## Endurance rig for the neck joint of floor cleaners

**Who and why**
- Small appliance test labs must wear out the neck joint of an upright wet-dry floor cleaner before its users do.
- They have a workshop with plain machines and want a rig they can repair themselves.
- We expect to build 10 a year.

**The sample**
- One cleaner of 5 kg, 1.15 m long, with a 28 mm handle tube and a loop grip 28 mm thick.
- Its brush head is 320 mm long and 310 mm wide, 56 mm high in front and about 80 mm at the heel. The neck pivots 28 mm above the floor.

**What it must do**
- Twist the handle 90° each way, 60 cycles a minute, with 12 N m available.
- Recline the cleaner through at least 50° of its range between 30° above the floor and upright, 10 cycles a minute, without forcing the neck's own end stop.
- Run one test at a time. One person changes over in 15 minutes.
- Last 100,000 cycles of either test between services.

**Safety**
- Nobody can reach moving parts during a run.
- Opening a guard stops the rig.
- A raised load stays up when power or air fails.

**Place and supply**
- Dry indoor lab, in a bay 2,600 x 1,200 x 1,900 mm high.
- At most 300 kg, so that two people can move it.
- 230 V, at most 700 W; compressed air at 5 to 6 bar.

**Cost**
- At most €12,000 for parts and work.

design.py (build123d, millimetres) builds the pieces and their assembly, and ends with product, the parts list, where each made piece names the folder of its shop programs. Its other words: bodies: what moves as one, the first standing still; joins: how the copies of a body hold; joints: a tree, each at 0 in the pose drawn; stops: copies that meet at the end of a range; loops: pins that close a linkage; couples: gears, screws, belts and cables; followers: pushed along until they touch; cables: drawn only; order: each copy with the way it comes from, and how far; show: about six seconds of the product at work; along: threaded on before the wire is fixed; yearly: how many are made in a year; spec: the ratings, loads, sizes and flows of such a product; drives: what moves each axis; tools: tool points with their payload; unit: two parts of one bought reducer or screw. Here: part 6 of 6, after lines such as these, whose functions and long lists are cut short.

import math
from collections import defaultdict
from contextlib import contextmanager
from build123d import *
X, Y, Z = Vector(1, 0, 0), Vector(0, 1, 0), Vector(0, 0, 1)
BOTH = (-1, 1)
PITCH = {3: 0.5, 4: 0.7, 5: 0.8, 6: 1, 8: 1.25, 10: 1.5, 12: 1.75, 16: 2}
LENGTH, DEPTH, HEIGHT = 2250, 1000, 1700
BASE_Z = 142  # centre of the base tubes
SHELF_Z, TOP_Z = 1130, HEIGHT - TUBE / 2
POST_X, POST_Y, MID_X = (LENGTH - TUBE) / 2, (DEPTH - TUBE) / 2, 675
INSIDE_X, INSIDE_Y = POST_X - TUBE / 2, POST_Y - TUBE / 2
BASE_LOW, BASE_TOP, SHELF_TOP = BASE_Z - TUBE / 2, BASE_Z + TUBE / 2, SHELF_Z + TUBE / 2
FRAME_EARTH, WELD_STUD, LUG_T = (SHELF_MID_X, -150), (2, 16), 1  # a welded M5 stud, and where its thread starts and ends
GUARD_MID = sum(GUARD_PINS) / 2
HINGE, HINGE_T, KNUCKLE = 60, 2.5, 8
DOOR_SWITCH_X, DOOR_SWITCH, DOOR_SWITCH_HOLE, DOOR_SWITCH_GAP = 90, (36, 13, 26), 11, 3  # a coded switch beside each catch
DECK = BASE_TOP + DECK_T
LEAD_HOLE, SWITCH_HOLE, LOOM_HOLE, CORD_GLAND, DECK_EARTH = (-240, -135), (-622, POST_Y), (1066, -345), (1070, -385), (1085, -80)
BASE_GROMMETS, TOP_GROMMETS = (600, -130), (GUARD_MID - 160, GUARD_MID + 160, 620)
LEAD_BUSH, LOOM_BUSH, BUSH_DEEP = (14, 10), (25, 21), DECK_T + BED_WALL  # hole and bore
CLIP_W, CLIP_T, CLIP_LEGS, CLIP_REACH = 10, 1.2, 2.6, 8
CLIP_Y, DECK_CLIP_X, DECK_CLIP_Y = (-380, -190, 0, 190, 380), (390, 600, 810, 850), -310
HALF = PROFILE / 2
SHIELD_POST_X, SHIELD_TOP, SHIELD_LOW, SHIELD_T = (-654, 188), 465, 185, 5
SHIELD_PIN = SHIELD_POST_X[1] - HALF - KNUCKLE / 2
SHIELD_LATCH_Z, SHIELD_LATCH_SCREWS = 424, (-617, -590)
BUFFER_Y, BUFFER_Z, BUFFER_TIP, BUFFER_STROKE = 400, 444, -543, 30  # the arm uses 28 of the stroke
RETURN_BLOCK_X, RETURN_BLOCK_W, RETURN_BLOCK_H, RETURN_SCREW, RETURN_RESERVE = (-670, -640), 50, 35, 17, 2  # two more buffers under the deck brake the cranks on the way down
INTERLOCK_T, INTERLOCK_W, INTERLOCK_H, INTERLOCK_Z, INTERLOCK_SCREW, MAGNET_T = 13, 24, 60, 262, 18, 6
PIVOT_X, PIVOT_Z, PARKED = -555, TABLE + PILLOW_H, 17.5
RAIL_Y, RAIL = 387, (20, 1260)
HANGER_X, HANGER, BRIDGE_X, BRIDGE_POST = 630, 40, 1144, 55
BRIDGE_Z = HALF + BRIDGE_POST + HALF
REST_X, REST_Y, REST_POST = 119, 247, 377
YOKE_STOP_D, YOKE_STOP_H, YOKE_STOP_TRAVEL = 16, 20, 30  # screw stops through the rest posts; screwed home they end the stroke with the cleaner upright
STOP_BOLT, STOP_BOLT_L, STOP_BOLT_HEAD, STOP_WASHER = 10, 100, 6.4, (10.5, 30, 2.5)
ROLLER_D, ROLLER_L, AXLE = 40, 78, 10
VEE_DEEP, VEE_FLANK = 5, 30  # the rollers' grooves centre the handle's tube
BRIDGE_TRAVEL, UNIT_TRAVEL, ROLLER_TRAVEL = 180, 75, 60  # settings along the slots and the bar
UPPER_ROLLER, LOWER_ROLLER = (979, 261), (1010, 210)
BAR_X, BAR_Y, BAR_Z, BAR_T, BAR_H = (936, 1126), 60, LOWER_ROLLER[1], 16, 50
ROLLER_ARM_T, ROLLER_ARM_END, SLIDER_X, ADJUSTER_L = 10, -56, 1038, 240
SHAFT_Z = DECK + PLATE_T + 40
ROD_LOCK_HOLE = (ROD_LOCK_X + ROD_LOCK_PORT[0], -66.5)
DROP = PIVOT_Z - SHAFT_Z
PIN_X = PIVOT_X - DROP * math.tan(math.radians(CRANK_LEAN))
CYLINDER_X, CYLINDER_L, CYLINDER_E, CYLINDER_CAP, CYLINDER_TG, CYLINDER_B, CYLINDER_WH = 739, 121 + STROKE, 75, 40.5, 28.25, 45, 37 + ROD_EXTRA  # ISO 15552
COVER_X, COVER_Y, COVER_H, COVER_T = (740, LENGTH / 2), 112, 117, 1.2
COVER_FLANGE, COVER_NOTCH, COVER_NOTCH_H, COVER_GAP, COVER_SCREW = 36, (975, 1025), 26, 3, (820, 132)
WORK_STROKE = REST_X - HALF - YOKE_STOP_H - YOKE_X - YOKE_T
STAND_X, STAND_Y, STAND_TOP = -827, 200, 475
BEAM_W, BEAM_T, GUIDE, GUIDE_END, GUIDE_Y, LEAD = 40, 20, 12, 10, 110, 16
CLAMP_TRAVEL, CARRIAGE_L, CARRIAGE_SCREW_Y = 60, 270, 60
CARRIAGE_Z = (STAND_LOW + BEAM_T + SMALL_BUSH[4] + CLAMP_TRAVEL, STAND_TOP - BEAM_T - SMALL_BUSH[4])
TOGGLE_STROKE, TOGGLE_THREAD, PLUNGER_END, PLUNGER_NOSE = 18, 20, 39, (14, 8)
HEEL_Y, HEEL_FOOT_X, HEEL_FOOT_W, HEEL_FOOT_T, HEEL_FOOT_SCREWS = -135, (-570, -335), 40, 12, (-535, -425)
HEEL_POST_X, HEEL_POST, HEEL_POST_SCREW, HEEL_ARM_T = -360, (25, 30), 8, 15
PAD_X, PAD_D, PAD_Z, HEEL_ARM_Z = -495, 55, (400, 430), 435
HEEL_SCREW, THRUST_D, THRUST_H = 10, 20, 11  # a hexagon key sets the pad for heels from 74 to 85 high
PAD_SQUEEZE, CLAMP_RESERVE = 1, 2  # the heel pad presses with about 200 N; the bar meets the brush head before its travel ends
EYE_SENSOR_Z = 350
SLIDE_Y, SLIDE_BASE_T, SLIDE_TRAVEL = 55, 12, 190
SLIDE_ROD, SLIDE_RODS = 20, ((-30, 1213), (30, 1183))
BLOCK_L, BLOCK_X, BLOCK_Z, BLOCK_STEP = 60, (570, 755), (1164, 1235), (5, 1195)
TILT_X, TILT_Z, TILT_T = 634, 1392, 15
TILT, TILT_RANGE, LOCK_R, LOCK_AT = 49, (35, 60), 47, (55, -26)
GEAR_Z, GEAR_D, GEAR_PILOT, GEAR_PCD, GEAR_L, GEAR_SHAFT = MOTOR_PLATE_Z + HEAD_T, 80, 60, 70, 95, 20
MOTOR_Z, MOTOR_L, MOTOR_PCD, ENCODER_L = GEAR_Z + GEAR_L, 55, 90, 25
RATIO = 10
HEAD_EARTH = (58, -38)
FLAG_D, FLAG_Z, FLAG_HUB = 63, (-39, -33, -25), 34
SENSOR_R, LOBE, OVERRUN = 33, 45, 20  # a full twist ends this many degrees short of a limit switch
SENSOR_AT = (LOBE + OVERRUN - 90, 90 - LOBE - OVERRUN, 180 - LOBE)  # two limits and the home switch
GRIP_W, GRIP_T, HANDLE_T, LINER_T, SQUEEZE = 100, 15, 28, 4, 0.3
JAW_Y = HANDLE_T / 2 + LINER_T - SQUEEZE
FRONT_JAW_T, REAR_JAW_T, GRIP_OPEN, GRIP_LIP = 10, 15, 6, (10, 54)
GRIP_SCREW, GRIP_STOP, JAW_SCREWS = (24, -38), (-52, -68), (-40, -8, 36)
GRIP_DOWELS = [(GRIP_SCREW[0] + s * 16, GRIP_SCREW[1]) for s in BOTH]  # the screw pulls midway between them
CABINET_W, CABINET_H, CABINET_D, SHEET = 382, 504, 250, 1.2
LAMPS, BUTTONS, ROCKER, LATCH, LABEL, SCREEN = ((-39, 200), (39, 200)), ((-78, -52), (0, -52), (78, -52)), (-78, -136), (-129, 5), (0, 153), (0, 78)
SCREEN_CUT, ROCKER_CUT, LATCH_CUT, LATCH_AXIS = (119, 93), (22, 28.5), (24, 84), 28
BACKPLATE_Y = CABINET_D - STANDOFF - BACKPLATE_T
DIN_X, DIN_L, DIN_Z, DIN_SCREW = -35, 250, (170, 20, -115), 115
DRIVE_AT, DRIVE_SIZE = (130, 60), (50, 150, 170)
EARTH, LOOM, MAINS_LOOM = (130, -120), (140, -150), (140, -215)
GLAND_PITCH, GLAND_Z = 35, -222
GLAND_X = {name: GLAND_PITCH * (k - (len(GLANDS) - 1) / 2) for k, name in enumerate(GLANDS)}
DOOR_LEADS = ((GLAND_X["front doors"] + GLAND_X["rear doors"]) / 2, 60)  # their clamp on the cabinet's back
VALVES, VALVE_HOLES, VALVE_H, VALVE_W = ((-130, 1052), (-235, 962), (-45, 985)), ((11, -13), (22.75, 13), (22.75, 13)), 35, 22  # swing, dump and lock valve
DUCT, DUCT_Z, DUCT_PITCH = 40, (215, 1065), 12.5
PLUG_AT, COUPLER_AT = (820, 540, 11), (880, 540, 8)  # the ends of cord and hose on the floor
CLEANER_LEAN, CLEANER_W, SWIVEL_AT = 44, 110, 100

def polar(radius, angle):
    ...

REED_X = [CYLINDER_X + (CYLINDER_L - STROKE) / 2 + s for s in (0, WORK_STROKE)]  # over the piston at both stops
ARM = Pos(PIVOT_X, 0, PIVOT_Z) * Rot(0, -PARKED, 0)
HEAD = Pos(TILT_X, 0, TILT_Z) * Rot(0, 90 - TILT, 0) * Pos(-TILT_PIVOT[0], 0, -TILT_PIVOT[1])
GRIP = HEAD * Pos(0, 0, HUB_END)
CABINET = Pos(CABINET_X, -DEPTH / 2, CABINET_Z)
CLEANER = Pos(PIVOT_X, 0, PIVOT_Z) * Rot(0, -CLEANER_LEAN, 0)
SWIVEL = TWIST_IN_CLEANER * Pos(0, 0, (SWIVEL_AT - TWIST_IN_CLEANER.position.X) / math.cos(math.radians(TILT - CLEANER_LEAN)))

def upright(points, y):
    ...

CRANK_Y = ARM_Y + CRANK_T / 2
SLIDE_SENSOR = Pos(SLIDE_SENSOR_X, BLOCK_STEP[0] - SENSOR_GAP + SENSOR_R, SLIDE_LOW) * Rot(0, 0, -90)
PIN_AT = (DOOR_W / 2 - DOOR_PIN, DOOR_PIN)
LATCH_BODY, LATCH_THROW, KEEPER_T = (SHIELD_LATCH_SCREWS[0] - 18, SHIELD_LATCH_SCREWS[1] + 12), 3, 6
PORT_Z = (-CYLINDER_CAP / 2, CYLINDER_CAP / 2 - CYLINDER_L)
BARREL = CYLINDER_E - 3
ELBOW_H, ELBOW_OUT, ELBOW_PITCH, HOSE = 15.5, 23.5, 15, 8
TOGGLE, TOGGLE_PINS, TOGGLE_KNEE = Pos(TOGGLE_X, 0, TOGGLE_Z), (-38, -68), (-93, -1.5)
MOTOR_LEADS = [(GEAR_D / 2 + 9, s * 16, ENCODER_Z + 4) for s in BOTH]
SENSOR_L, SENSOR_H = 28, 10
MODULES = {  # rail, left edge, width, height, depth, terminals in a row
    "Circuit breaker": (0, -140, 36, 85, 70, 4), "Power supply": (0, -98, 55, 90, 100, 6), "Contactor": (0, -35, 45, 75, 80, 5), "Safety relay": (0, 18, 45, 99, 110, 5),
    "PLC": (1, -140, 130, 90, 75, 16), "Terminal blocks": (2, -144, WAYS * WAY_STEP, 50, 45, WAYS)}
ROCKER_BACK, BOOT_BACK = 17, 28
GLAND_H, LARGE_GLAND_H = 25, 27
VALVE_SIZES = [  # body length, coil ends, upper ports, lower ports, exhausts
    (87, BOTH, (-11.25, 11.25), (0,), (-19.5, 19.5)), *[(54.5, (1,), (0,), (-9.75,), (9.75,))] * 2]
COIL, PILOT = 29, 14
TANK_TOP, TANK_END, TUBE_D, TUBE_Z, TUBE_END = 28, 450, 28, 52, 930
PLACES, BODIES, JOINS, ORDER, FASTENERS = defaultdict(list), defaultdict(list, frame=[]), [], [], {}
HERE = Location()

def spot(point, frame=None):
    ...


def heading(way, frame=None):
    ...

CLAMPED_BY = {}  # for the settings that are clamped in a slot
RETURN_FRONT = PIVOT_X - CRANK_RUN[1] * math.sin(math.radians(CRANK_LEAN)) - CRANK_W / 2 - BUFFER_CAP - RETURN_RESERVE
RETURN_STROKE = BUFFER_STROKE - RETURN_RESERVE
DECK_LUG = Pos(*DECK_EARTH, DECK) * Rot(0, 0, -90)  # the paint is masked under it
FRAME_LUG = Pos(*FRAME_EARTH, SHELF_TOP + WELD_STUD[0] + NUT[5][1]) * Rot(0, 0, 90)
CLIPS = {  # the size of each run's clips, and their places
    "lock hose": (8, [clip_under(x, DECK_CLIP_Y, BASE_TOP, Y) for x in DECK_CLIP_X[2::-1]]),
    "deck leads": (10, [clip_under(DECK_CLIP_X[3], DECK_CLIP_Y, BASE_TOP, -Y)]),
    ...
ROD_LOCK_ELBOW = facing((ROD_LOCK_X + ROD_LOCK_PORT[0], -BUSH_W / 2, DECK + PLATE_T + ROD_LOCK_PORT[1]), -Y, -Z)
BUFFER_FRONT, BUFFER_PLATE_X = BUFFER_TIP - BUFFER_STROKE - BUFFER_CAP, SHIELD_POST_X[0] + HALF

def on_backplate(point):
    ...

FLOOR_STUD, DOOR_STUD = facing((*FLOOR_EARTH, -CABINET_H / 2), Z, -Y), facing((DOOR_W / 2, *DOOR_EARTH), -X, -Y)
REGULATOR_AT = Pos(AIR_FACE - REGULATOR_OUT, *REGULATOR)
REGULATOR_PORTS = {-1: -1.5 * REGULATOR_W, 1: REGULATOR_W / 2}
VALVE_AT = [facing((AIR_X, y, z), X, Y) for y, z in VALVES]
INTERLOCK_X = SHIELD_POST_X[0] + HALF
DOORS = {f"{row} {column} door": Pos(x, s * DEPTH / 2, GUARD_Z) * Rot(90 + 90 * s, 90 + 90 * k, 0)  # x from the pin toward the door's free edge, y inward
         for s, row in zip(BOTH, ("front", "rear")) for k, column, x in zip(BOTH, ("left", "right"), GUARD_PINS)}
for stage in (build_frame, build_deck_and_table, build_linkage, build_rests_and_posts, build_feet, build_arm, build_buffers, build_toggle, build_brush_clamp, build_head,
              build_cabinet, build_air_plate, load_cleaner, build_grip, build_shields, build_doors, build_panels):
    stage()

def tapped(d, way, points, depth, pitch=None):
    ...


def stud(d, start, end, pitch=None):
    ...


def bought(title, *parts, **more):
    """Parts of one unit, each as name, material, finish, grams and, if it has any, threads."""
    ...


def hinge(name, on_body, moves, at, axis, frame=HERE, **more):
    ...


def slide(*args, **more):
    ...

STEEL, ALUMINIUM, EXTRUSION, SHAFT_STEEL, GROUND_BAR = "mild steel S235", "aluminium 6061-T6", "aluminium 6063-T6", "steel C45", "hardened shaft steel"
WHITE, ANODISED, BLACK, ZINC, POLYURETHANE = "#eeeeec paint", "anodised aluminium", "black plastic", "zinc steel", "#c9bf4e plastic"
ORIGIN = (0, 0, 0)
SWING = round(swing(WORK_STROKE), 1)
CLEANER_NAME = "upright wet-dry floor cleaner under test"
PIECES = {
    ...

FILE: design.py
    **bought("ring terminal M5 for the earth wire", ("Frame lug", "copper", "tin", 2)),
    **bought("weld stud M5 x 16, ISO 13918 PT, steel 4.8, copper plated", ("Weld stud", STEEL, "copper plated steel", 2.12, stud(5, *WELD_STUD))),
    **bought("spring lock washer M4, DIN 127 B, 4.1 x 7.6 x 0.9", ("Spring washer M4", "spring steel", ZINC, 0.2)),
    **bought("spring lock washer M5, DIN 127 B, 5.1 x 9.2 x 1.2", ("Spring washer M5", "spring steel", ZINC, 0.36)),
    **bought("cable gland M20 x 1.5 with multi-hole seal, nylon, IP68", ("Large gland", "PA6", "grey plastic", 13, stud(20, -8, 0, 1.5)),
             ("Large gland nut", "PA6", "grey plastic", 2, tapped(20, Z, [ORIGIN], 6, 1.5))),
    **bought("mains plug GB 2099, 10 A, 250 V, with earth", ("Mains plug", "PVC", BLACK, 32), ("Plug pins", "brass", "nickel", 8)),
    **bought("quick coupling plug for 8 mm air hose", ("Hose coupler", "brass", "nickel", 30)),

    **bought(CLEANER_NAME, ("Brush head", "ABS", "#3c3d3c plastic", 1300), ("Brush release", "ABS", "#f06a28 plastic", 10), ("Brush wheel", "ABS", "#d0d0d0 plastic", 30),
             ("Cleaner neck", "ABS", BLACK, 200), ("Cleaner tank", "ABS", "#202020 plastic", 1200), ("Cleaner shell", "ABS", "white plastic", 1700),
             ("Cleaner upper grille", "ABS", "#70727a plastic", 20), ("Cleaner lower grille", "ABS", "#45464a plastic", 30), ("Cleaner display", "PC", "#70727a plastic", 40),
             ("Cleaner handle", "aluminium", "#85868a paint", 440), prop=True),
    **bought("the cleaner's hang tag", ("Hang tag", "card", "white paper", 2), prop=True),
}

GRIP_TURNS, WHEEL_TURNS = 360 * GRIP_OPEN / PITCH[6], 360 * CLAMP_TRAVEL / PITCH[LEAD]
CLAMPED = 360 * (CLAMP_TRAVEL - CLAMP_RESERVE + SQUEEZE) / PITCH[LEAD]
HEEL_TURNS = 360 * (HEEL_ARM_Z - PAD_Z[1]) / PITCH[HEEL_SCREW]


def roller_setting(gap):
    """With the bridge drawn in and both rollers' axes this far from the handle's tube: the recline at which the parked arm holds the cleaner, and the adjuster's turn."""
    x, z = UPPER_ROLLER[0] - BRIDGE_TRAVEL, UPPER_ROLLER[1]
    lead = math.atan2(z, x) - math.asin((TUBE_Z + gap) / math.hypot(x, z))
    travel = (LOWER_ROLLER[1] * math.cos(lead) - TUBE_Z + gap) / math.sin(lead) - LOWER_ROLLER[0] + BRIDGE_TRAVEL
    return {"recline": round(PARKED + math.degrees(lead) - CLEANER_LEAN, 3), "roller adjuster": round(360 * travel / PITCH[8])}


# For the recline test the bridge is drawn in to the handle's tube, the cleaner is laid down beside the rollers, and these are slid over the tube and shut on it.
# The arm then drives the neck both ways, from 30 degrees to upright.
ROLLERS_OPEN = roller_setting((ROLLER_D + TUBE_D) / 2 + 0.5)
ROLLERS_SHUT = roller_setting(ROLLER_D / 2 - VEE_DEEP + TUBE_D / 2 / math.cos(math.radians(VEE_FLANK)) + 0.05)
UPRIGHT = ROLLERS_SHUT["recline"] + SWING
RELEASED = {"grip screw": GRIP_TURNS, "head slide": SLIDE_TRAVEL}
DRAWN_BACK = {**RELEASED, "head slide": 120}
ASIDE = {"bridge slide": BRIDGE_TRAVEL, "roller unit slide": UNIT_TRAVEL}
STOP_TURNS = 360 * YOKE_STOP_TRAVEL / PITCH[STOP_BOLT]
JOINTS = [
    slide("push", "frame", "slider", (CYLINDER_X, 0, SHAFT_Z), X, range=[0, WORK_STROKE], after={**RELEASED, **ASIDE, "recline": UPRIGHT}),
    hinge("arm swing", "frame", "arm", ORIGIN, -Y, ARM, range=[0, SWING], holds_by="load", after={**RELEASED, **ASIDE, "recline": UPRIGHT}),  # the cylinder bears it, and the rod lock when the air is off
    *[{**joint, "type": "screw", "pitch": PITCH[STOP_BOLT]} for k, s, name in ((1, -1, "front yoke stop"), (2, 1, "rear yoke stop")) for joint in (
        hinge(name, "frame", name, (REST_X, s * REST_Y, SHAFT_Z), -X, range=[0, STOP_TURNS], holds_by=[f"Nut M10-{k}", f"Large washer-{k}"], after={name + " nut": STOP_TURNS}),
        hinge(name + " nut", name, name + " nut", (REST_X, s * REST_Y, SHAFT_Z), X, range=[0, STOP_TURNS]))],
    slide("bridge slide", "arm", "bridge", (BRIDGE_X, -RAIL_Y, HALF), -X, ARM, range=[0, BRIDGE_TRAVEL], holds_by=[CLAMPED_BY["bridge"], "Arm rail-1"]),
    slide("roller unit slide", "bridge", "roller unit", (BRIDGE_X, BAR_Y, BRIDGE_Z + HALF), Y, ARM, range=[0, UNIT_TRAVEL], holds_by=["Roller foot-1", "Arm cross rail-2"]),
    slide("head slide", "frame", "saddle", (BLOCK_X[0], *SLIDE_RODS[1]), X, range=[0, SLIDE_TRAVEL], holds_by=["Star knob-1", "Slide rod-2"], after={"grip screw": GRIP_TURNS}),
    hinge("head tilt", "saddle", "head", (TILT_X, 0, TILT_Z), -Y, range=[a - TILT for a in TILT_RANGE], holds_by=[CLAMPED_BY["head"], "Tilt plate-1"], after=DRAWN_BACK),
    hinge("twist", "head", "spindle", ORIGIN, Z, HEAD, range=[-90, 90], after=DRAWN_BACK),  # in a test the grip is shut and the cleaner's swivel turns with it
    hinge("twist rotor", "head", "rotor", (0, 0, MOTOR_Z), Z, HEAD),
    hinge("grip screw", "spindle", "grip screw", upright([GRIP_SCREW], 0)[0], -Y, GRIP, range=[0, GRIP_TURNS]),
    slide("grip jaw", "spindle", "jaw", upright(GRIP_DOWELS, JAW_Y)[0], Y, GRIP, range=[0, GRIP_OPEN]),
    hinge("handwheel", "stand", "handwheel", (STAND_X, 0, STAND_TOP), Z, range=[0, WHEEL_TURNS]),
    slide("brush clamp", "stand", "carriage", (STAND_X, GUIDE_Y, CARRIAGE_Z[1]), -Z, range=[0, CLAMP_TRAVEL]),
    {**hinge("heel screw", "frame", "heel pad", (PAD_X, HEEL_Y, HEEL_ARM_Z), Z, range=[0, HEEL_TURNS]), "type": "screw", "pitch": PITCH[HEEL_SCREW]},
    hinge("roller adjuster", "roller unit", "adjuster", (BAR_X[0], BAR_Y, BAR_Z), -X, ARM, range=[0, 360 * ROLLER_TRAVEL / PITCH[8]]),
    slide("roller slide", "roller unit", "roller slider", (SLIDER_X, BAR_Y, BAR_Z), X, ARM, range=[0, ROLLER_TRAVEL]),
    hinge("upper roller", "roller unit", "upper roller", upright([UPPER_ROLLER], 0)[0], Y, ARM),
    hinge("lower roller", "roller slider", "lower roller", upright([LOWER_ROLLER], 0)[0], Y, ARM),
    *[slide(name, "frame", name, (BUFFER_FRONT, s * BUFFER_Y, BUFFER_Z), -X, range=[0, BUFFER_STROKE]) for s, name in zip(BOTH, ("front buffer", "rear buffer"))],
    *[slide(name, "frame", name, (RETURN_FRONT, s * CRANK_Y, BASE_Z), -X, range=[-RETURN_STROKE, RETURN_RESERVE]) for s, name in zip(BOTH, ("front return buffer", "rear return buffer"))],
    *[hinge(name, "frame", name, (0, -KNUCKLE / 2, 0), -Z, frame, range=[0, 110], holds_by="hand") for name, frame in DOORS.items()],  # a magnetic catch holds each door shut
    *[joint for k, s, name in ((1, -1, "front shield"), (2, 1, "rear shield")) for joint in (
        hinge(name, "frame", name, (SHIELD_PIN, s * (DEPTH / 2 + SHIELD_T + KNUCKLE / 2), SHIELD_LOW), Z * -s, range=[0, 100], after={name + " latch": LATCH_THROW},
              holds_by=[f"Latch bail-{k}", f"Latch keeper-{k}"]),
        slide(name + " latch", name, name + " latch", (LATCH_BODY[0], s * (DEPTH / 2 + 2 * SHIELD_T), SHIELD_LATCH_Z), -X, range=[0, LATCH_THROW], holds_by=[f"Latch bail-{k}", f"Draw latch-{k}"]))],  # a lever past centre draws the bail
    hinge("toggle lever", "stand", "toggle lever", (TOGGLE_PINS[1], 0, 0), Y, TOGGLE, range=[0, 90], holds_by=["Toggle lever-1", "Toggle link-1"]),  # past centre it holds the stand's pad on the brush head's nose, and the heel on its stops
    slide("toggle plunger", "frame", "stand", ORIGIN, -X, TOGGLE, range=[0, TOGGLE_STROKE]),
    hinge("toggle link", "frame", "toggle link", (TOGGLE_PINS[0], 0, 0), Y, TOGGLE),
    hinge("cabinet door", "frame", "cabinet door", (*PIN_AT, 0), Z, CABINET, range=[0, 101], after={"cabinet latch": 90}, holds_by=["Latch cam-1", "Cabinet strike-1"]),
    hinge("cabinet latch", "cabinet door", "latch", (LATCH[0], 0, LATCH[1] + LATCH_AXIS), Y, CABINET, range=[0, 90]),
    hinge("recline", "frame", "neck", ORIGIN, -Y, CLEANER, range=[ROLLERS_OPEN["recline"], UPRIGHT], holds_by=["Jaw liner-1", "Cleaner handle-1"], after={**RELEASED, **ASIDE}),
    hinge("swivel", "neck", "cleaner", ORIGIN, Z, CLEANER * SWIVEL, range=[-90, 90], holds_by=["Jaw liner-1", "Cleaner handle-1"], after=RELEASED),
]


def via(point, way=None, body="frame", frame=HERE):
    return [body, spot(point, frame), way and heading(Vector(way).normalized(), frame)]


def directed(stations):
    """Stations, or plain points on the frame; one without a direction takes it from its neighbours."""
    through = [list(s) if isinstance(s, list) else via(s) for s in stations]
    for k, station in enumerate(through):
        chord = Vector(through[min(k + 1, len(through) - 1)][1]) - Vector(through[max(k - 1, 0)][1])
        station[2] = station[2] or heading(chord.normalized(), HERE)
    return through


def cable(d, *stations, finish="black rubber"):
    return {"d": d, "finish": finish, "through": directed(stations)}


def beside(offset, *stations):
    """One lead of a bundle: it starts this far from the first station, and keeps its place in the bundle."""
    through, offset = directed(stations), Vector(offset)
    ways = [Vector(way) for *_, way in through]
    for station, before, way in zip(through, ways[:1] + ways, ways):
        middle = (before + way).normalized()
        offset -= middle * 2 * offset.dot(middle)
        station[1] = spot(Vector(station[1]) + offset, HERE)
    return through


def back(stations):
    return [[body, point, way and [-c for c in way]] for body, point, way in reversed(stations)]


def inside(point, way=None, body="frame"):
    return via(point, way, body, CABINET)


def on_head(point, way=None):
    return via(point, way, "head", HEAD)


def terminal(name, k, row):
    """From a module's screw terminal out to the wiring plane in front of the modules."""
    rail, left, w, h, depth, count = MODULES[name]
    x, z = left + w * (k + 0.5) / count, DIN_Z[rail] + row * (h / 2 - 7)
    return [inside((x, BACKPLATE_Y - 0.7 * depth, z), -Y), inside((x, WIRING_Y, z), -Y)]


def strip(k, row=-1):
    return terminal("Terminal blocks", k, row)


def drive_plug(z):
    return [inside((DRIVE_AT[0] - 13, BACKPLATE_Y - DRIVE_SIZE[1] - 10, DRIVE_AT[1] + z), -Y)]


def gland(name, k=0, count=1):
    """From the wiring plane out through a gland, by one of the holes of its seal."""
    dx, dz = polar(SEAL_HOLES[count], 180 + 360 * k / count)
    return [inside((GLAND_X[name] + dx, y, GLAND_Z + dz), Y) for y in (WIRING_Y, CABINET_D + LARGE_GLAND_H + 3)]


def door_lead(point, depth, lane, clamp=LOOM, low=-205):
    """A two-core or four-core lead from a unit on the door, across its back and through a clamp at the hinge side."""
    return [inside((point[0], depth, point[1]), Y, "cabinet door"), inside((point[0] + 25, 66, point[1] - 15), X - Z, "cabinet door"),
            *[inside((clamp[0] - 17.5 + lane, SHEET + 5, clamp[1] + dz), -Z, "cabinet door") for dz in (12, -12)],
            inside((110 + lane / 2, 50, low)), inside((70, 80 + lane, low + 10), -X)]


def down_from(name, k=0, count=1):
    """Out through a gland and down between the shelf's tubes."""
    start, mouth = gland(name, k, count)
    middle = gland(name)[1]
    return [start, *beside(Vector(mouth[1]) - Vector(middle[1]), middle, via(Vector(middle[1]) + (Y - Z) * 32, -Z))]


def duct(name):
    """Under the shelf to the front right post, and down its duct."""
    top = Vector(*DUCT_AT, DUCT_Z[1])
    return back(beside((*LANES[name], 0), via(top, Z), via(top + Vector(-24, 15, 28), (-24, 15, 0)), via((1020, -350, 1093), (-1, 2, 0))))


def from_duct(name, middle, *stations):
    """From the duct's foot, in the branch that leaves it at middle."""
    return beside(Vector(LANES[name]) - Vector(middle), via(Vector(*DUCT_AT, DUCT_Z[0]) + Vector(middle), -Z), *stations)


def to_cover(name):
    """Across the deck into the cover's notch."""
    z = DECK + 13
    return from_duct(name, (-4, -14), via((1065, -447, z), (-5, 1, 0)), (955, -330, z), (978, -180, z), via((sum(COVER_NOTCH) / 2, -COVER_Y, z - 1), Y))


def through_deck(name):
    return from_duct(name, (10, 5), *[via(p, (-5, 9, 0)) for p in ((1099, -406, DECK + 15), (1079, -369, DECK + 22))],
                     *[via((*LOOM_HOLE, z), -Z) for z in (DECK - 4, DECK - BUSH_DEEP)])


def clipped(run, way, across=0, up=0):
    """Along way through a run's clips."""
    size, places = CLIPS[run]
    return [via(spot((across - CLIP_REACH - size / 2, 0, CLIP_T + size / 2 + up), at), way) for at in places]


def into_base_rail(s, dy):
    x, y = BASE_GROMMETS[0], s * POST_Y + dy
    return [via((x, y, BASE_LOW), Z), via((x - 20, y, BASE_Z), -X)]


def up_through(hole):
    return [via((*hole, z), Z) for z in (DECK - BUSH_DEEP, DECK + 2)]

def guard_lead(s, k):
    """From a door's switch through the top rail, along the cross tube and down the cabinet's back."""
    run, y, z, entry = "rear doors" if s > 0 else "front doors", s * INSIDE_Y, TOP_Z - 2.5 * k, TOP_GROMMETS[k > 0]
    x = GUARD_MID + k * (DOOR_SWITCH_X + DOOR_SWITCH[0] / 2)
    clamp = [inside((DOOR_LEADS[0] + 10 * s - 3 * k, CABINET_D + 5, DOOR_LEADS[1] + dz), -Z) for dz in (12, -12)]
    return [via((x, y - s * DOOR_SWITCH[1] / 2, TOP_Z - 8), X * k), via((entry - 18 * k, y - s * 18, z), X * k), via((entry, y, z), Y * s),
            *[via((at, s * POST_Y, z), X) for at in (entry + 20, TOP_GROMMETS[2] - 20)], via((TOP_GROMMETS[2], y, z), Y * -s), (636, s * 420, z - 24 - k), *clipped(run, Y * -s, 0, 2.4 * k),
            via((664, -190 + 80 * s, z - 35), Y * -s), (770, -210 + 12 * s, 1600 + 10 * s - 4 * k), *clamp, inside((GLAND_X[run] - 3 * k, CABINET_D + 55, GLAND_Z + 28), -Z), *back(gland(run, k < 0, 2))]


def from_lug(frame, body):
    return [via((0, -16, 2), -Y, body, frame)]


def valve_port(k, x, row, outlet=0):
    return [via((x, row * (VALVE_H / 2 + ELBOW_H + outlet * ELBOW_PITCH), VALVE_W / 2 + ELBOW_OUT), Z, frame=VALVE_AT[k])]


def coil_plug(k, s):
    return [via((s * (VALVE_SIZES[k][0] / 2 + PILOT + COIL + 8), VALVE_H / 2 + 14, VALVE_W / 2), X * s, frame=VALVE_AT[k])]


def regulator_port(s):
    return [via((0, REGULATOR_PORTS[s] + s * ELBOW_H, -ELBOW_OUT), -Z, frame=REGULATOR_AT)]


def head_loop(dy):
    """The slack beside the head post, which lets the head slide and tilt."""
    return [via((497, -70 + dy, 1350), -Z, "saddle"), via((560, -85 + dy, 1268), X, "saddle"), via((690, -110 + dy, 1262))]


WIRING_Y, GREY, BROWN, BLUE, EARTHED = 118, "light grey plastic", "brown plastic", "blue plastic", "green plastic"
SENSOR_TAIL = HEEL_POST_X - HEEL_POST[0] / 2 + 50
SEAL_HOLES = {1: 0, 2: 2.8, 4: 3.5}  # their count, and the radius that they lie on
CHAIN, SAFE, PLUS, ZERO, PE, MAINS = 0, 16, 18, 26, 33, 38  # where each group of the terminal strip begins
DUCT_AT = (POST_X, DUCT / 2 - INSIDE_Y)
LANES = {"cord": (-4, -3), "rod side": (-4, -14), "piston side": (4.5, -14), "parked": (-11, -15.6), "upright": (-11, -12.4), "earth": (-14, -14),
         "lock": (5.7, 8), "supply": (14.2, 8), "front shield": (11, -2.3), "rear shield": (10.5, 2.4), "heel": (5, 0.5)}  # each lead's place in the post's duct

# Rails
#   230 V 10 A: plug, cord, circuit breaker, rocker, terminal blocks; from there the power supply, the servo drive's control supply and, through the contactor, its power stage
#   earth: from the cord's third core a wire each to backplate, cabinet, door, twist head, frame and deck; the cylinder's cover is screwed into the deck's bare threads
#   24 V 4 A: power supply to PLC, touch panel, safety relay, lamps and sensors
#   24 V safe: the safety relay's three contacts feed the contactor, the dump valve and the PLC's output group for swing valve and lock valve
#   terminal strip: 16 ways link the safety chain, 2 bear the safe 24 V, 8 the 24 V with its fuse, 7 the 0 V, 5 earth and 4 the mains; each takes two wires
#   air, 5 to 6 bar: quick coupling, filter-regulator, lubricator, soft-start and dump valve; then swing valve and the cylinder's throttle elbows, and lock valve and rod lock
#   heat: about 55 W leave through the cabinet's 0.8 m2 of sheet, 13 K above the room
# Drivers and inputs
#   servo motor (2.8 A, 8.5 A peak) and encoder: servo drive, by the two cables in the head's loop; it takes its pulses from the PLC, and its torque limit is set for the sample; no brake
#   PLC inputs: twist limits and home, head slide sensor, reed switches, heel sensor, start, stop, and the safety relay's NC contact; PLC outputs: swing valve, lock valve and lamps
#   the PLC swings the arm only while the head slide is back, and twists only while the arm is parked
#   safety relay: in each of its two channels one contact of the emergency stop, of the four door switches and of the two shield switches, in series
#   it pulls in again only when Start's second contact is pressed and let go, with the contactor's mirror contact shut
#   at a stop the rod lock shuts in 50 ms (2 degrees of swing at 15 cycles a minute, 7 at full speed), the swing valve centres and vents both chambers, and the dump valve vents the supply
#   after the reset a second Start begins a run; the PLC opens the rod lock only once it has filled the lifting side
# Each lead has all the cores of its unit and is drawn to one of its terminals; glands with several leads have multi-hole seals; the air hoses stand among the cables
CABLES = [
    cable(8, *terminal("Circuit breaker", 0, -1), inside((-135, 75, 80), -Z), inside((-125, 72, -150), -Z), inside((110, 80, -226), X), *down_from("mains"), (1005, -305, 1107), *duct("cord"), *from_duct("cord", LANES["cord"]),
          via((1085, -414, DECK + 21), (-5, 9, -1)), *[via((*CORD_GLAND, z), -Z) for z in (DECK - 4, BASE_TOP - GLAND_H - 5)], via((1040, -260, HOSE / 2), Y), via((990, 0, HOSE / 2), Y), via(PLUG_AT, Y)),
    cable(7, on_head(MOTOR_LEADS[0], -Z), on_head((60, -60, 100)), *head_loop(0), via((728, -165, 1205)), *back(gland("motor")), inside((-110, 62, -222), X), inside((116, 34, -70), Z), *back(drive_plug(-50))),
    cable(6, on_head(MOTOR_LEADS[1], -Z), on_head((66, -20, 150)), on_head((64, -66, 95)), *head_loop(-8), via((762, -165, 1205)), *back(gland("encoder")), inside((-85, 75, -212), X),
          inside((50, 60, -40), Z), *back(drive_plug(-5))),
    *[cable(3, on_head((*polar(SENSOR_R + SENSOR_L, a), FLAG_Z[1] - 2), Vector(*polar(1, a))), *way, on_head((70, -62, -15 + 3.5 * k)), *head_loop(-16 + 3.5 * k)[1:], via((796 + 4 * k, -175, 1205)),
            *back(gland("head", k + 1, 4)), *back(terminal("PLC", 3 + k, -1)))
      for k, a, way in zip((-1, 0, 1), SENSOR_AT, ([], [on_head((72, 0, -18), -Y)], [on_head((0, 72, -22), X), on_head((74, 10, -12), -Y)]))],
    cable(3, via((SENSOR_R + SENSOR_L, 0, SENSOR_H / 2), X, frame=SLIDE_SENSOR), *back(gland("sensors", 3, 4)), *back(terminal("PLC", 8, -1))),
    *[cable(4, *end, *down_from("valves", hole, 4), *way, *back(coil_plug(*coil))) for hole, (end, way, coil) in enumerate((
        (strip(SAFE), [(882, -170, 1060), via((862, -138, 996), -X)], (1, 1)), (terminal("PLC", 13, -1), [via((872, -250, 1088), -X)], (0, -1)),
        (terminal("PLC", 15, -1), [(905, -60, 1100), via((866, 54, 1030), -X)], (2, 1)), (terminal("PLC", 14, -1), [(895, -80, 1110), via((864, -15, 1088), -X)], (0, 1))))],
    *[cable(3, *terminal("PLC", 5 + k, -1), *down_from("sensors", k, 4), *duct(name), *to_cover(name), (x + 60, -55, SHAFT_Z + 42), via((x + 14, 0, SHAFT_Z + BARREL / 2 + 1), -X))
      for k, (name, x) in enumerate(zip(("parked", "upright"), REED_X))],
    cable(4, *terminal("PLC", 7, -1), *down_from("sensors", 2, 4), *duct("heel"), *through_deck("heel"), via((1030, -349, 138), -X), *clipped("deck leads", -X, 0, -2.8), (720, -395, 108),
          (635, -466, 96), *into_base_rail(-1, 2.5), via((BASE_GROMMETS[1] + 20, 2.5 - POST_Y, BASE_Z), -X), via((BASE_GROMMETS[1], 2.5 - POST_Y, BASE_LOW), -Z), (-165, -450, 98),
          *clipped("heel sensor", Y), via((-216, -142, 114), (-3, 1, 0)), *up_through(LEAD_HOLE), via((-285, HEEL_Y, 290), Z), via((SENSOR_TAIL, HEEL_Y, EYE_SENSOR_Z), -X)),
    *[cable(4.5, *guard_lead(s, k), *back(strip(CHAIN + 6 + 2 * s - k)), finish=GREY) for s in BOTH for k in BOTH],
    *[cable(4.5, *strip(CHAIN + 12 + s), *down_from("shields", s > 0, 2), *duct(name), *through_deck(name), via((1030, -350 + 2.5 * s, 130), -X), *clipped("deck leads", -X, 2.3 * s, 1.1), *way,
            *into_base_rail(s, 2.5 * s), via((SWITCH_HOLE[0] + 20, s * POST_Y, BASE_Z), -X), *up_through((SWITCH_HOLE[0], s * SWITCH_HOLE[1])),
            via((INTERLOCK_X + INTERLOCK_T / 2, s * POST_Y, INTERLOCK_Z - INTERLOCK_H / 2), Z), finish=GREY)
      for s, name, way in zip(BOTH, ("front shield", "rear shield"), ([(722, -401, 108), (636, -472, 96)], [(730, -305, 106), *clipped("rear shield", Y), (635, 460, 96)]))],
    *[cable(d, *door_lead(point, depth, 5 * lane), *back(end), finish=GREY) for lane, (d, point, depth, end) in enumerate((
        (4.5, LAMPS[0], 41, terminal("PLC", 10, 1)), (4.5, LAMPS[1], 41, terminal("PLC", 11, 1)), (5, SCREEN, 32, terminal("PLC", 13, 1)), (4.5, BUTTONS[0], 51, terminal("PLC", 0, -1)),
        (4.5, (BUTTONS[0][0] + 8, BUTTONS[0][1]), 51, terminal("Safety relay", 1, 1)), (4.5, BUTTONS[1], 51, terminal("PLC", 1, -1)), (5, BUTTONS[2], 51, strip(CHAIN + 1, 1))))],
    *[cable(5, inside((ROCKER[0] + 5 * s, ROCKER_BACK, ROCKER[1]), Y, "cabinet door"), *door_lead((ROCKER[0] + 5 * s, ROCKER[1]), BOOT_BACK + 2, 17.5 + 5 * s, MAINS_LOOM, -238),
            *way, *back(end), finish=BROWN)
      for s, way, end in zip(BOTH, ([inside((-110, 95, -100), Z), inside((-115, 95, 170), Z)], []), (terminal("Circuit breaker", 1, 1), strip(MAINS)))],
    *[cable(d, *start, *back(end), finish=finish) for d, start, end, finish in (
        (4, strip(MAINS + 1, 1) + [inside((0, 85, 55), Z)], terminal("Power supply", 3, 1), BROWN), (4, strip(MAINS + 2, 1) + [inside((22, 85, 55), Z)], terminal("Contactor", 1, 1), BROWN),
        (4, terminal("Contactor", 1, -1) + [inside((40, 60, 110), X)], drive_plug(24), BROWN), (4, strip(MAINS + 3, 1) + [inside((88, 55, 50), Z)], drive_plug(36), BROWN),
        (3, terminal("Power supply", 1, -1), terminal("PLC", 1, 1), BLUE), (3, terminal("Power supply", 4, -1), strip(PLUS, 1), BLUE), (3, terminal("Power supply", 5, -1), strip(ZERO, 1), BLUE),
        (3, strip(PLUS + 2, 1), terminal("Safety relay", 3, -1), BLUE), (4.5, strip(SAFE - 1, 1), terminal("Safety relay", 0, -1), GREY), (4, terminal("Safety relay", 2, 1), terminal("Contactor", 3, 1), BLUE),
        (3, terminal("Safety relay", 3, 1) + [inside((-10, 95, 55), -Z)], strip(SAFE, 1), BLUE), (3, terminal("Safety relay", 4, 1), terminal("PLC", 12, -1), BLUE),
        (3, terminal("Safety relay", 4, -1), terminal("PLC", 9, -1), GREY), (5, terminal("PLC", 8, 1) + [inside((40, 55, 60), X)], drive_plug(3), GREY))],
    *[cable(3, *from_lug(frame, body), *way, *back(strip(PE + k, row)), finish=EARTHED) for frame, body, way, k, row in (
        (CABINET * on_backplate(EARTH), "frame", [inside((115, 170, -165)), inside((85, 98, -135), -X)], 4, -1),
        (CABINET * FLOOR_STUD * Pos(0, 0, SHEET), "frame", [inside((80, 72, -205))], 3, -1),
        (CABINET * DOOR_STUD * Pos(0, 0, SHEET), "cabinet door", [inside((160, 45, -232)), inside((80, 85, -170))], 4, 1),
        (HEAD * Pos(*HEAD_EARTH, GEAR_Z), "head", [on_head((66, -72, 70)), *head_loop(8), via((796, -178, 1212)), *back(gland("head", 3, 4))], 0, -1),
        (FRAME_LUG, "frame", back(gland("earth", 0, 2)), 1, -1),
        (DECK_LUG, "frame", [via((1015, -85, DECK + 20), -X), *back(to_cover("earth")), *back(duct("earth")), *back(down_from("earth", 1, 2))], 2, -1))],
    cable(HOSE, *regulator_port(1), via((830, -72, 912), X), via((925, -130, 960), Z - Y), (1015, -300, 1085), *duct("supply"), *through_deck("supply"), via((1060, -220, HOSE / 2), Y), via((1010, 0, HOSE / 2), Y),
          via(COUPLER_AT, Y)),
    cable(HOSE, *regulator_port(-1), via((825, -192, 908), X), via((896, -218, 915), Z - 3 * Y), *back(valve_port(1, VALVE_SIZES[1][3][0], -1))),
    cable(HOSE, *valve_port(1, 0, 1, 1), via((912, -183, 1015), Y), *back(valve_port(0, 0, -1))),
    cable(HOSE, *valve_port(1, 0, 1), via((910, -145, 976), 5 * Y - Z), *back(valve_port(2, VALVE_SIZES[2][3][0], -1))),
    cable(HOSE, *valve_port(2, 0, 1), (945, -120, 1030), (995, -280, 1075), *duct("lock"), *through_deck("lock"), via((1025, -328, 122), (-3, 1, 0)), *clipped("lock hose", -X)[:1],
          via((MID_X, DECK_CLIP_Y + 12, BASE_LOW - 12), -X), *clipped("lock hose", -X)[1:], (220, -115, 124), *up_through(ROD_LOCK_HOLE), via((ELBOW_OUT, 0, ELBOW_H), -X, frame=ROD_LOCK_ELBOW)),
    *[cable(HOSE, *valve_port(0, x, 1), (918 + 3 * s, -202 - 3 * s, 1100 + 5 * s), *duct(name), *to_cover(name), *way, via((CYLINDER_X - z + s * -ELBOW_OUT, -CYLINDER_E / 2 - ELBOW_H, SHAFT_Z), X * s))
      for s, name, way, x, z in zip(BOTH, ("rod side", "piston side"), ([via((960, -65, 195), -X)], []), VALVE_SIZES[0][2], PORT_Z)],
]

product = {
    "name": "Floor-brush joint endurance rig",
    "yearly": 10,
    "pieces": PIECES,
    "bodies": dict(BODIES),
    "joins": JOINS,  # bushes (r7) and dowels (m6, with retaining compound) are drawn at nominal size; screws on moving parts go in with threadlocker; push buttons and valve spools move as sold
    "joints": JOINTS,
    "stops": [{"joint": "push", "at": WORK_STROKE, "between": ["Yoke-1", "Yoke stop-1"]}],
    "loops": [{"between": ["arm", "slider"], "type": "slot", "at": [PIN_X, -CRANK_Y, SHAFT_Z], "axis": [0, 1, 0], "along": heading(Vector(PIN_X - PIVOT_X, 0, -DROP).normalized())},
              {"between": ["toggle link", "toggle lever"], "at": spot(upright([TOGGLE_KNEE], 0)[0], TOGGLE), "axis": [0, 1, 0]}],
    "couples": [
        {"follows": "twist rotor", "drive": "twist", "ratio": RATIO, "between": ["Gearhead sun-1", "Gearhead carrier-1"], "unit": True},
        {"follows": "grip jaw", "drive": "grip screw", "ratio": PITCH[6] / 360, "between": ["Rear jaw-1", "Grip screw-1"]},
        {"follows": "brush clamp", "drive": "handwheel", "ratio": PITCH[LEAD] / 360, "between": ["Clamp carriage-1", "Lead screw-1"]},
        {"follows": "roller slide", "drive": "roller adjuster", "ratio": PITCH[8] / 360, "between": ["Lower roller arm-1", "Adjusting screw-1"]}],
    "followers": [{"joint": name, "between": [f"Buffer cap-{k + 1}", struck], "toward": -1} for k, (name, struck) in enumerate((
        ("front return buffer", "Crank-1"), ("rear return buffer", "Crank-2"), ("front buffer", "Striker roller-1"), ("rear buffer", "Striker roller-2")))],
    "drives": [
        {"joint": "twist", "by": ["Servo stator-1", "Servo rotor-1"], "rated": 12, "peak": 36, "speed": 1800},  # 1.27 and 3.8 N m through 10 : 1 at 95 %
        {"joint": "push", "by": ["Cylinder body-1", "Cylinder rod-1"], "rated": 1400, "peak": 1680, "speed": 300, "brake": True}],  # drawing in, at 5 and 6 bar
    "tools": [{"on": "Front jaw-1", "at": spot((10, 0, -80), GRIP), "payload_kg": 5}, {"on": "Roller-1", "at": spot(upright([LOWER_ROLLER], 0)[0], ARM), "payload_kg": 2.5}],  # the roller bears half of the cleaner, the table the rest
    "order": ORDER,
    "cables": CABLES,
    "show": [
        {"move": {"handwheel": CLAMPED}, "seconds": 0.4},
        *[{"move": {"twist": a, "swivel": a}, "seconds": t} for a, t in ((60, 0.4), (-60, 0.7), (0, 0.4))],
        {"move": {**ASIDE, "grip screw": GRIP_TURNS, "roller adjuster": ROLLERS_OPEN["roller adjuster"]}, "seconds": 0.5},
        {"move": {"head slide": SLIDE_TRAVEL}, "seconds": 0.4},
        {"move": {"recline": ROLLERS_OPEN["recline"]}, "seconds": 0.4},
        {"move": {"roller unit slide": 0}, "seconds": 0.3},
        {"move": ROLLERS_SHUT, "seconds": 0.3},
        {"move": {"arm swing": SWING, "recline": UPRIGHT}, "seconds": 1.3},
        {"move": {"arm swing": 0, "recline": ROLLERS_SHUT["recline"]}, "seconds": 1.3}],
    "spec": {"grams": 230000, "volts": 230, "watts": 700,
             "work": [{"drive": "push", "by": "fluid", "out": "arm swing", "travel": 60, "newtons": 100000, "rated": 1400},
                      {"drive": "handwheel", "by": "hand", "out": "brush clamp", "travel": CLAMP_TRAVEL, "newtons": 500}]},
}
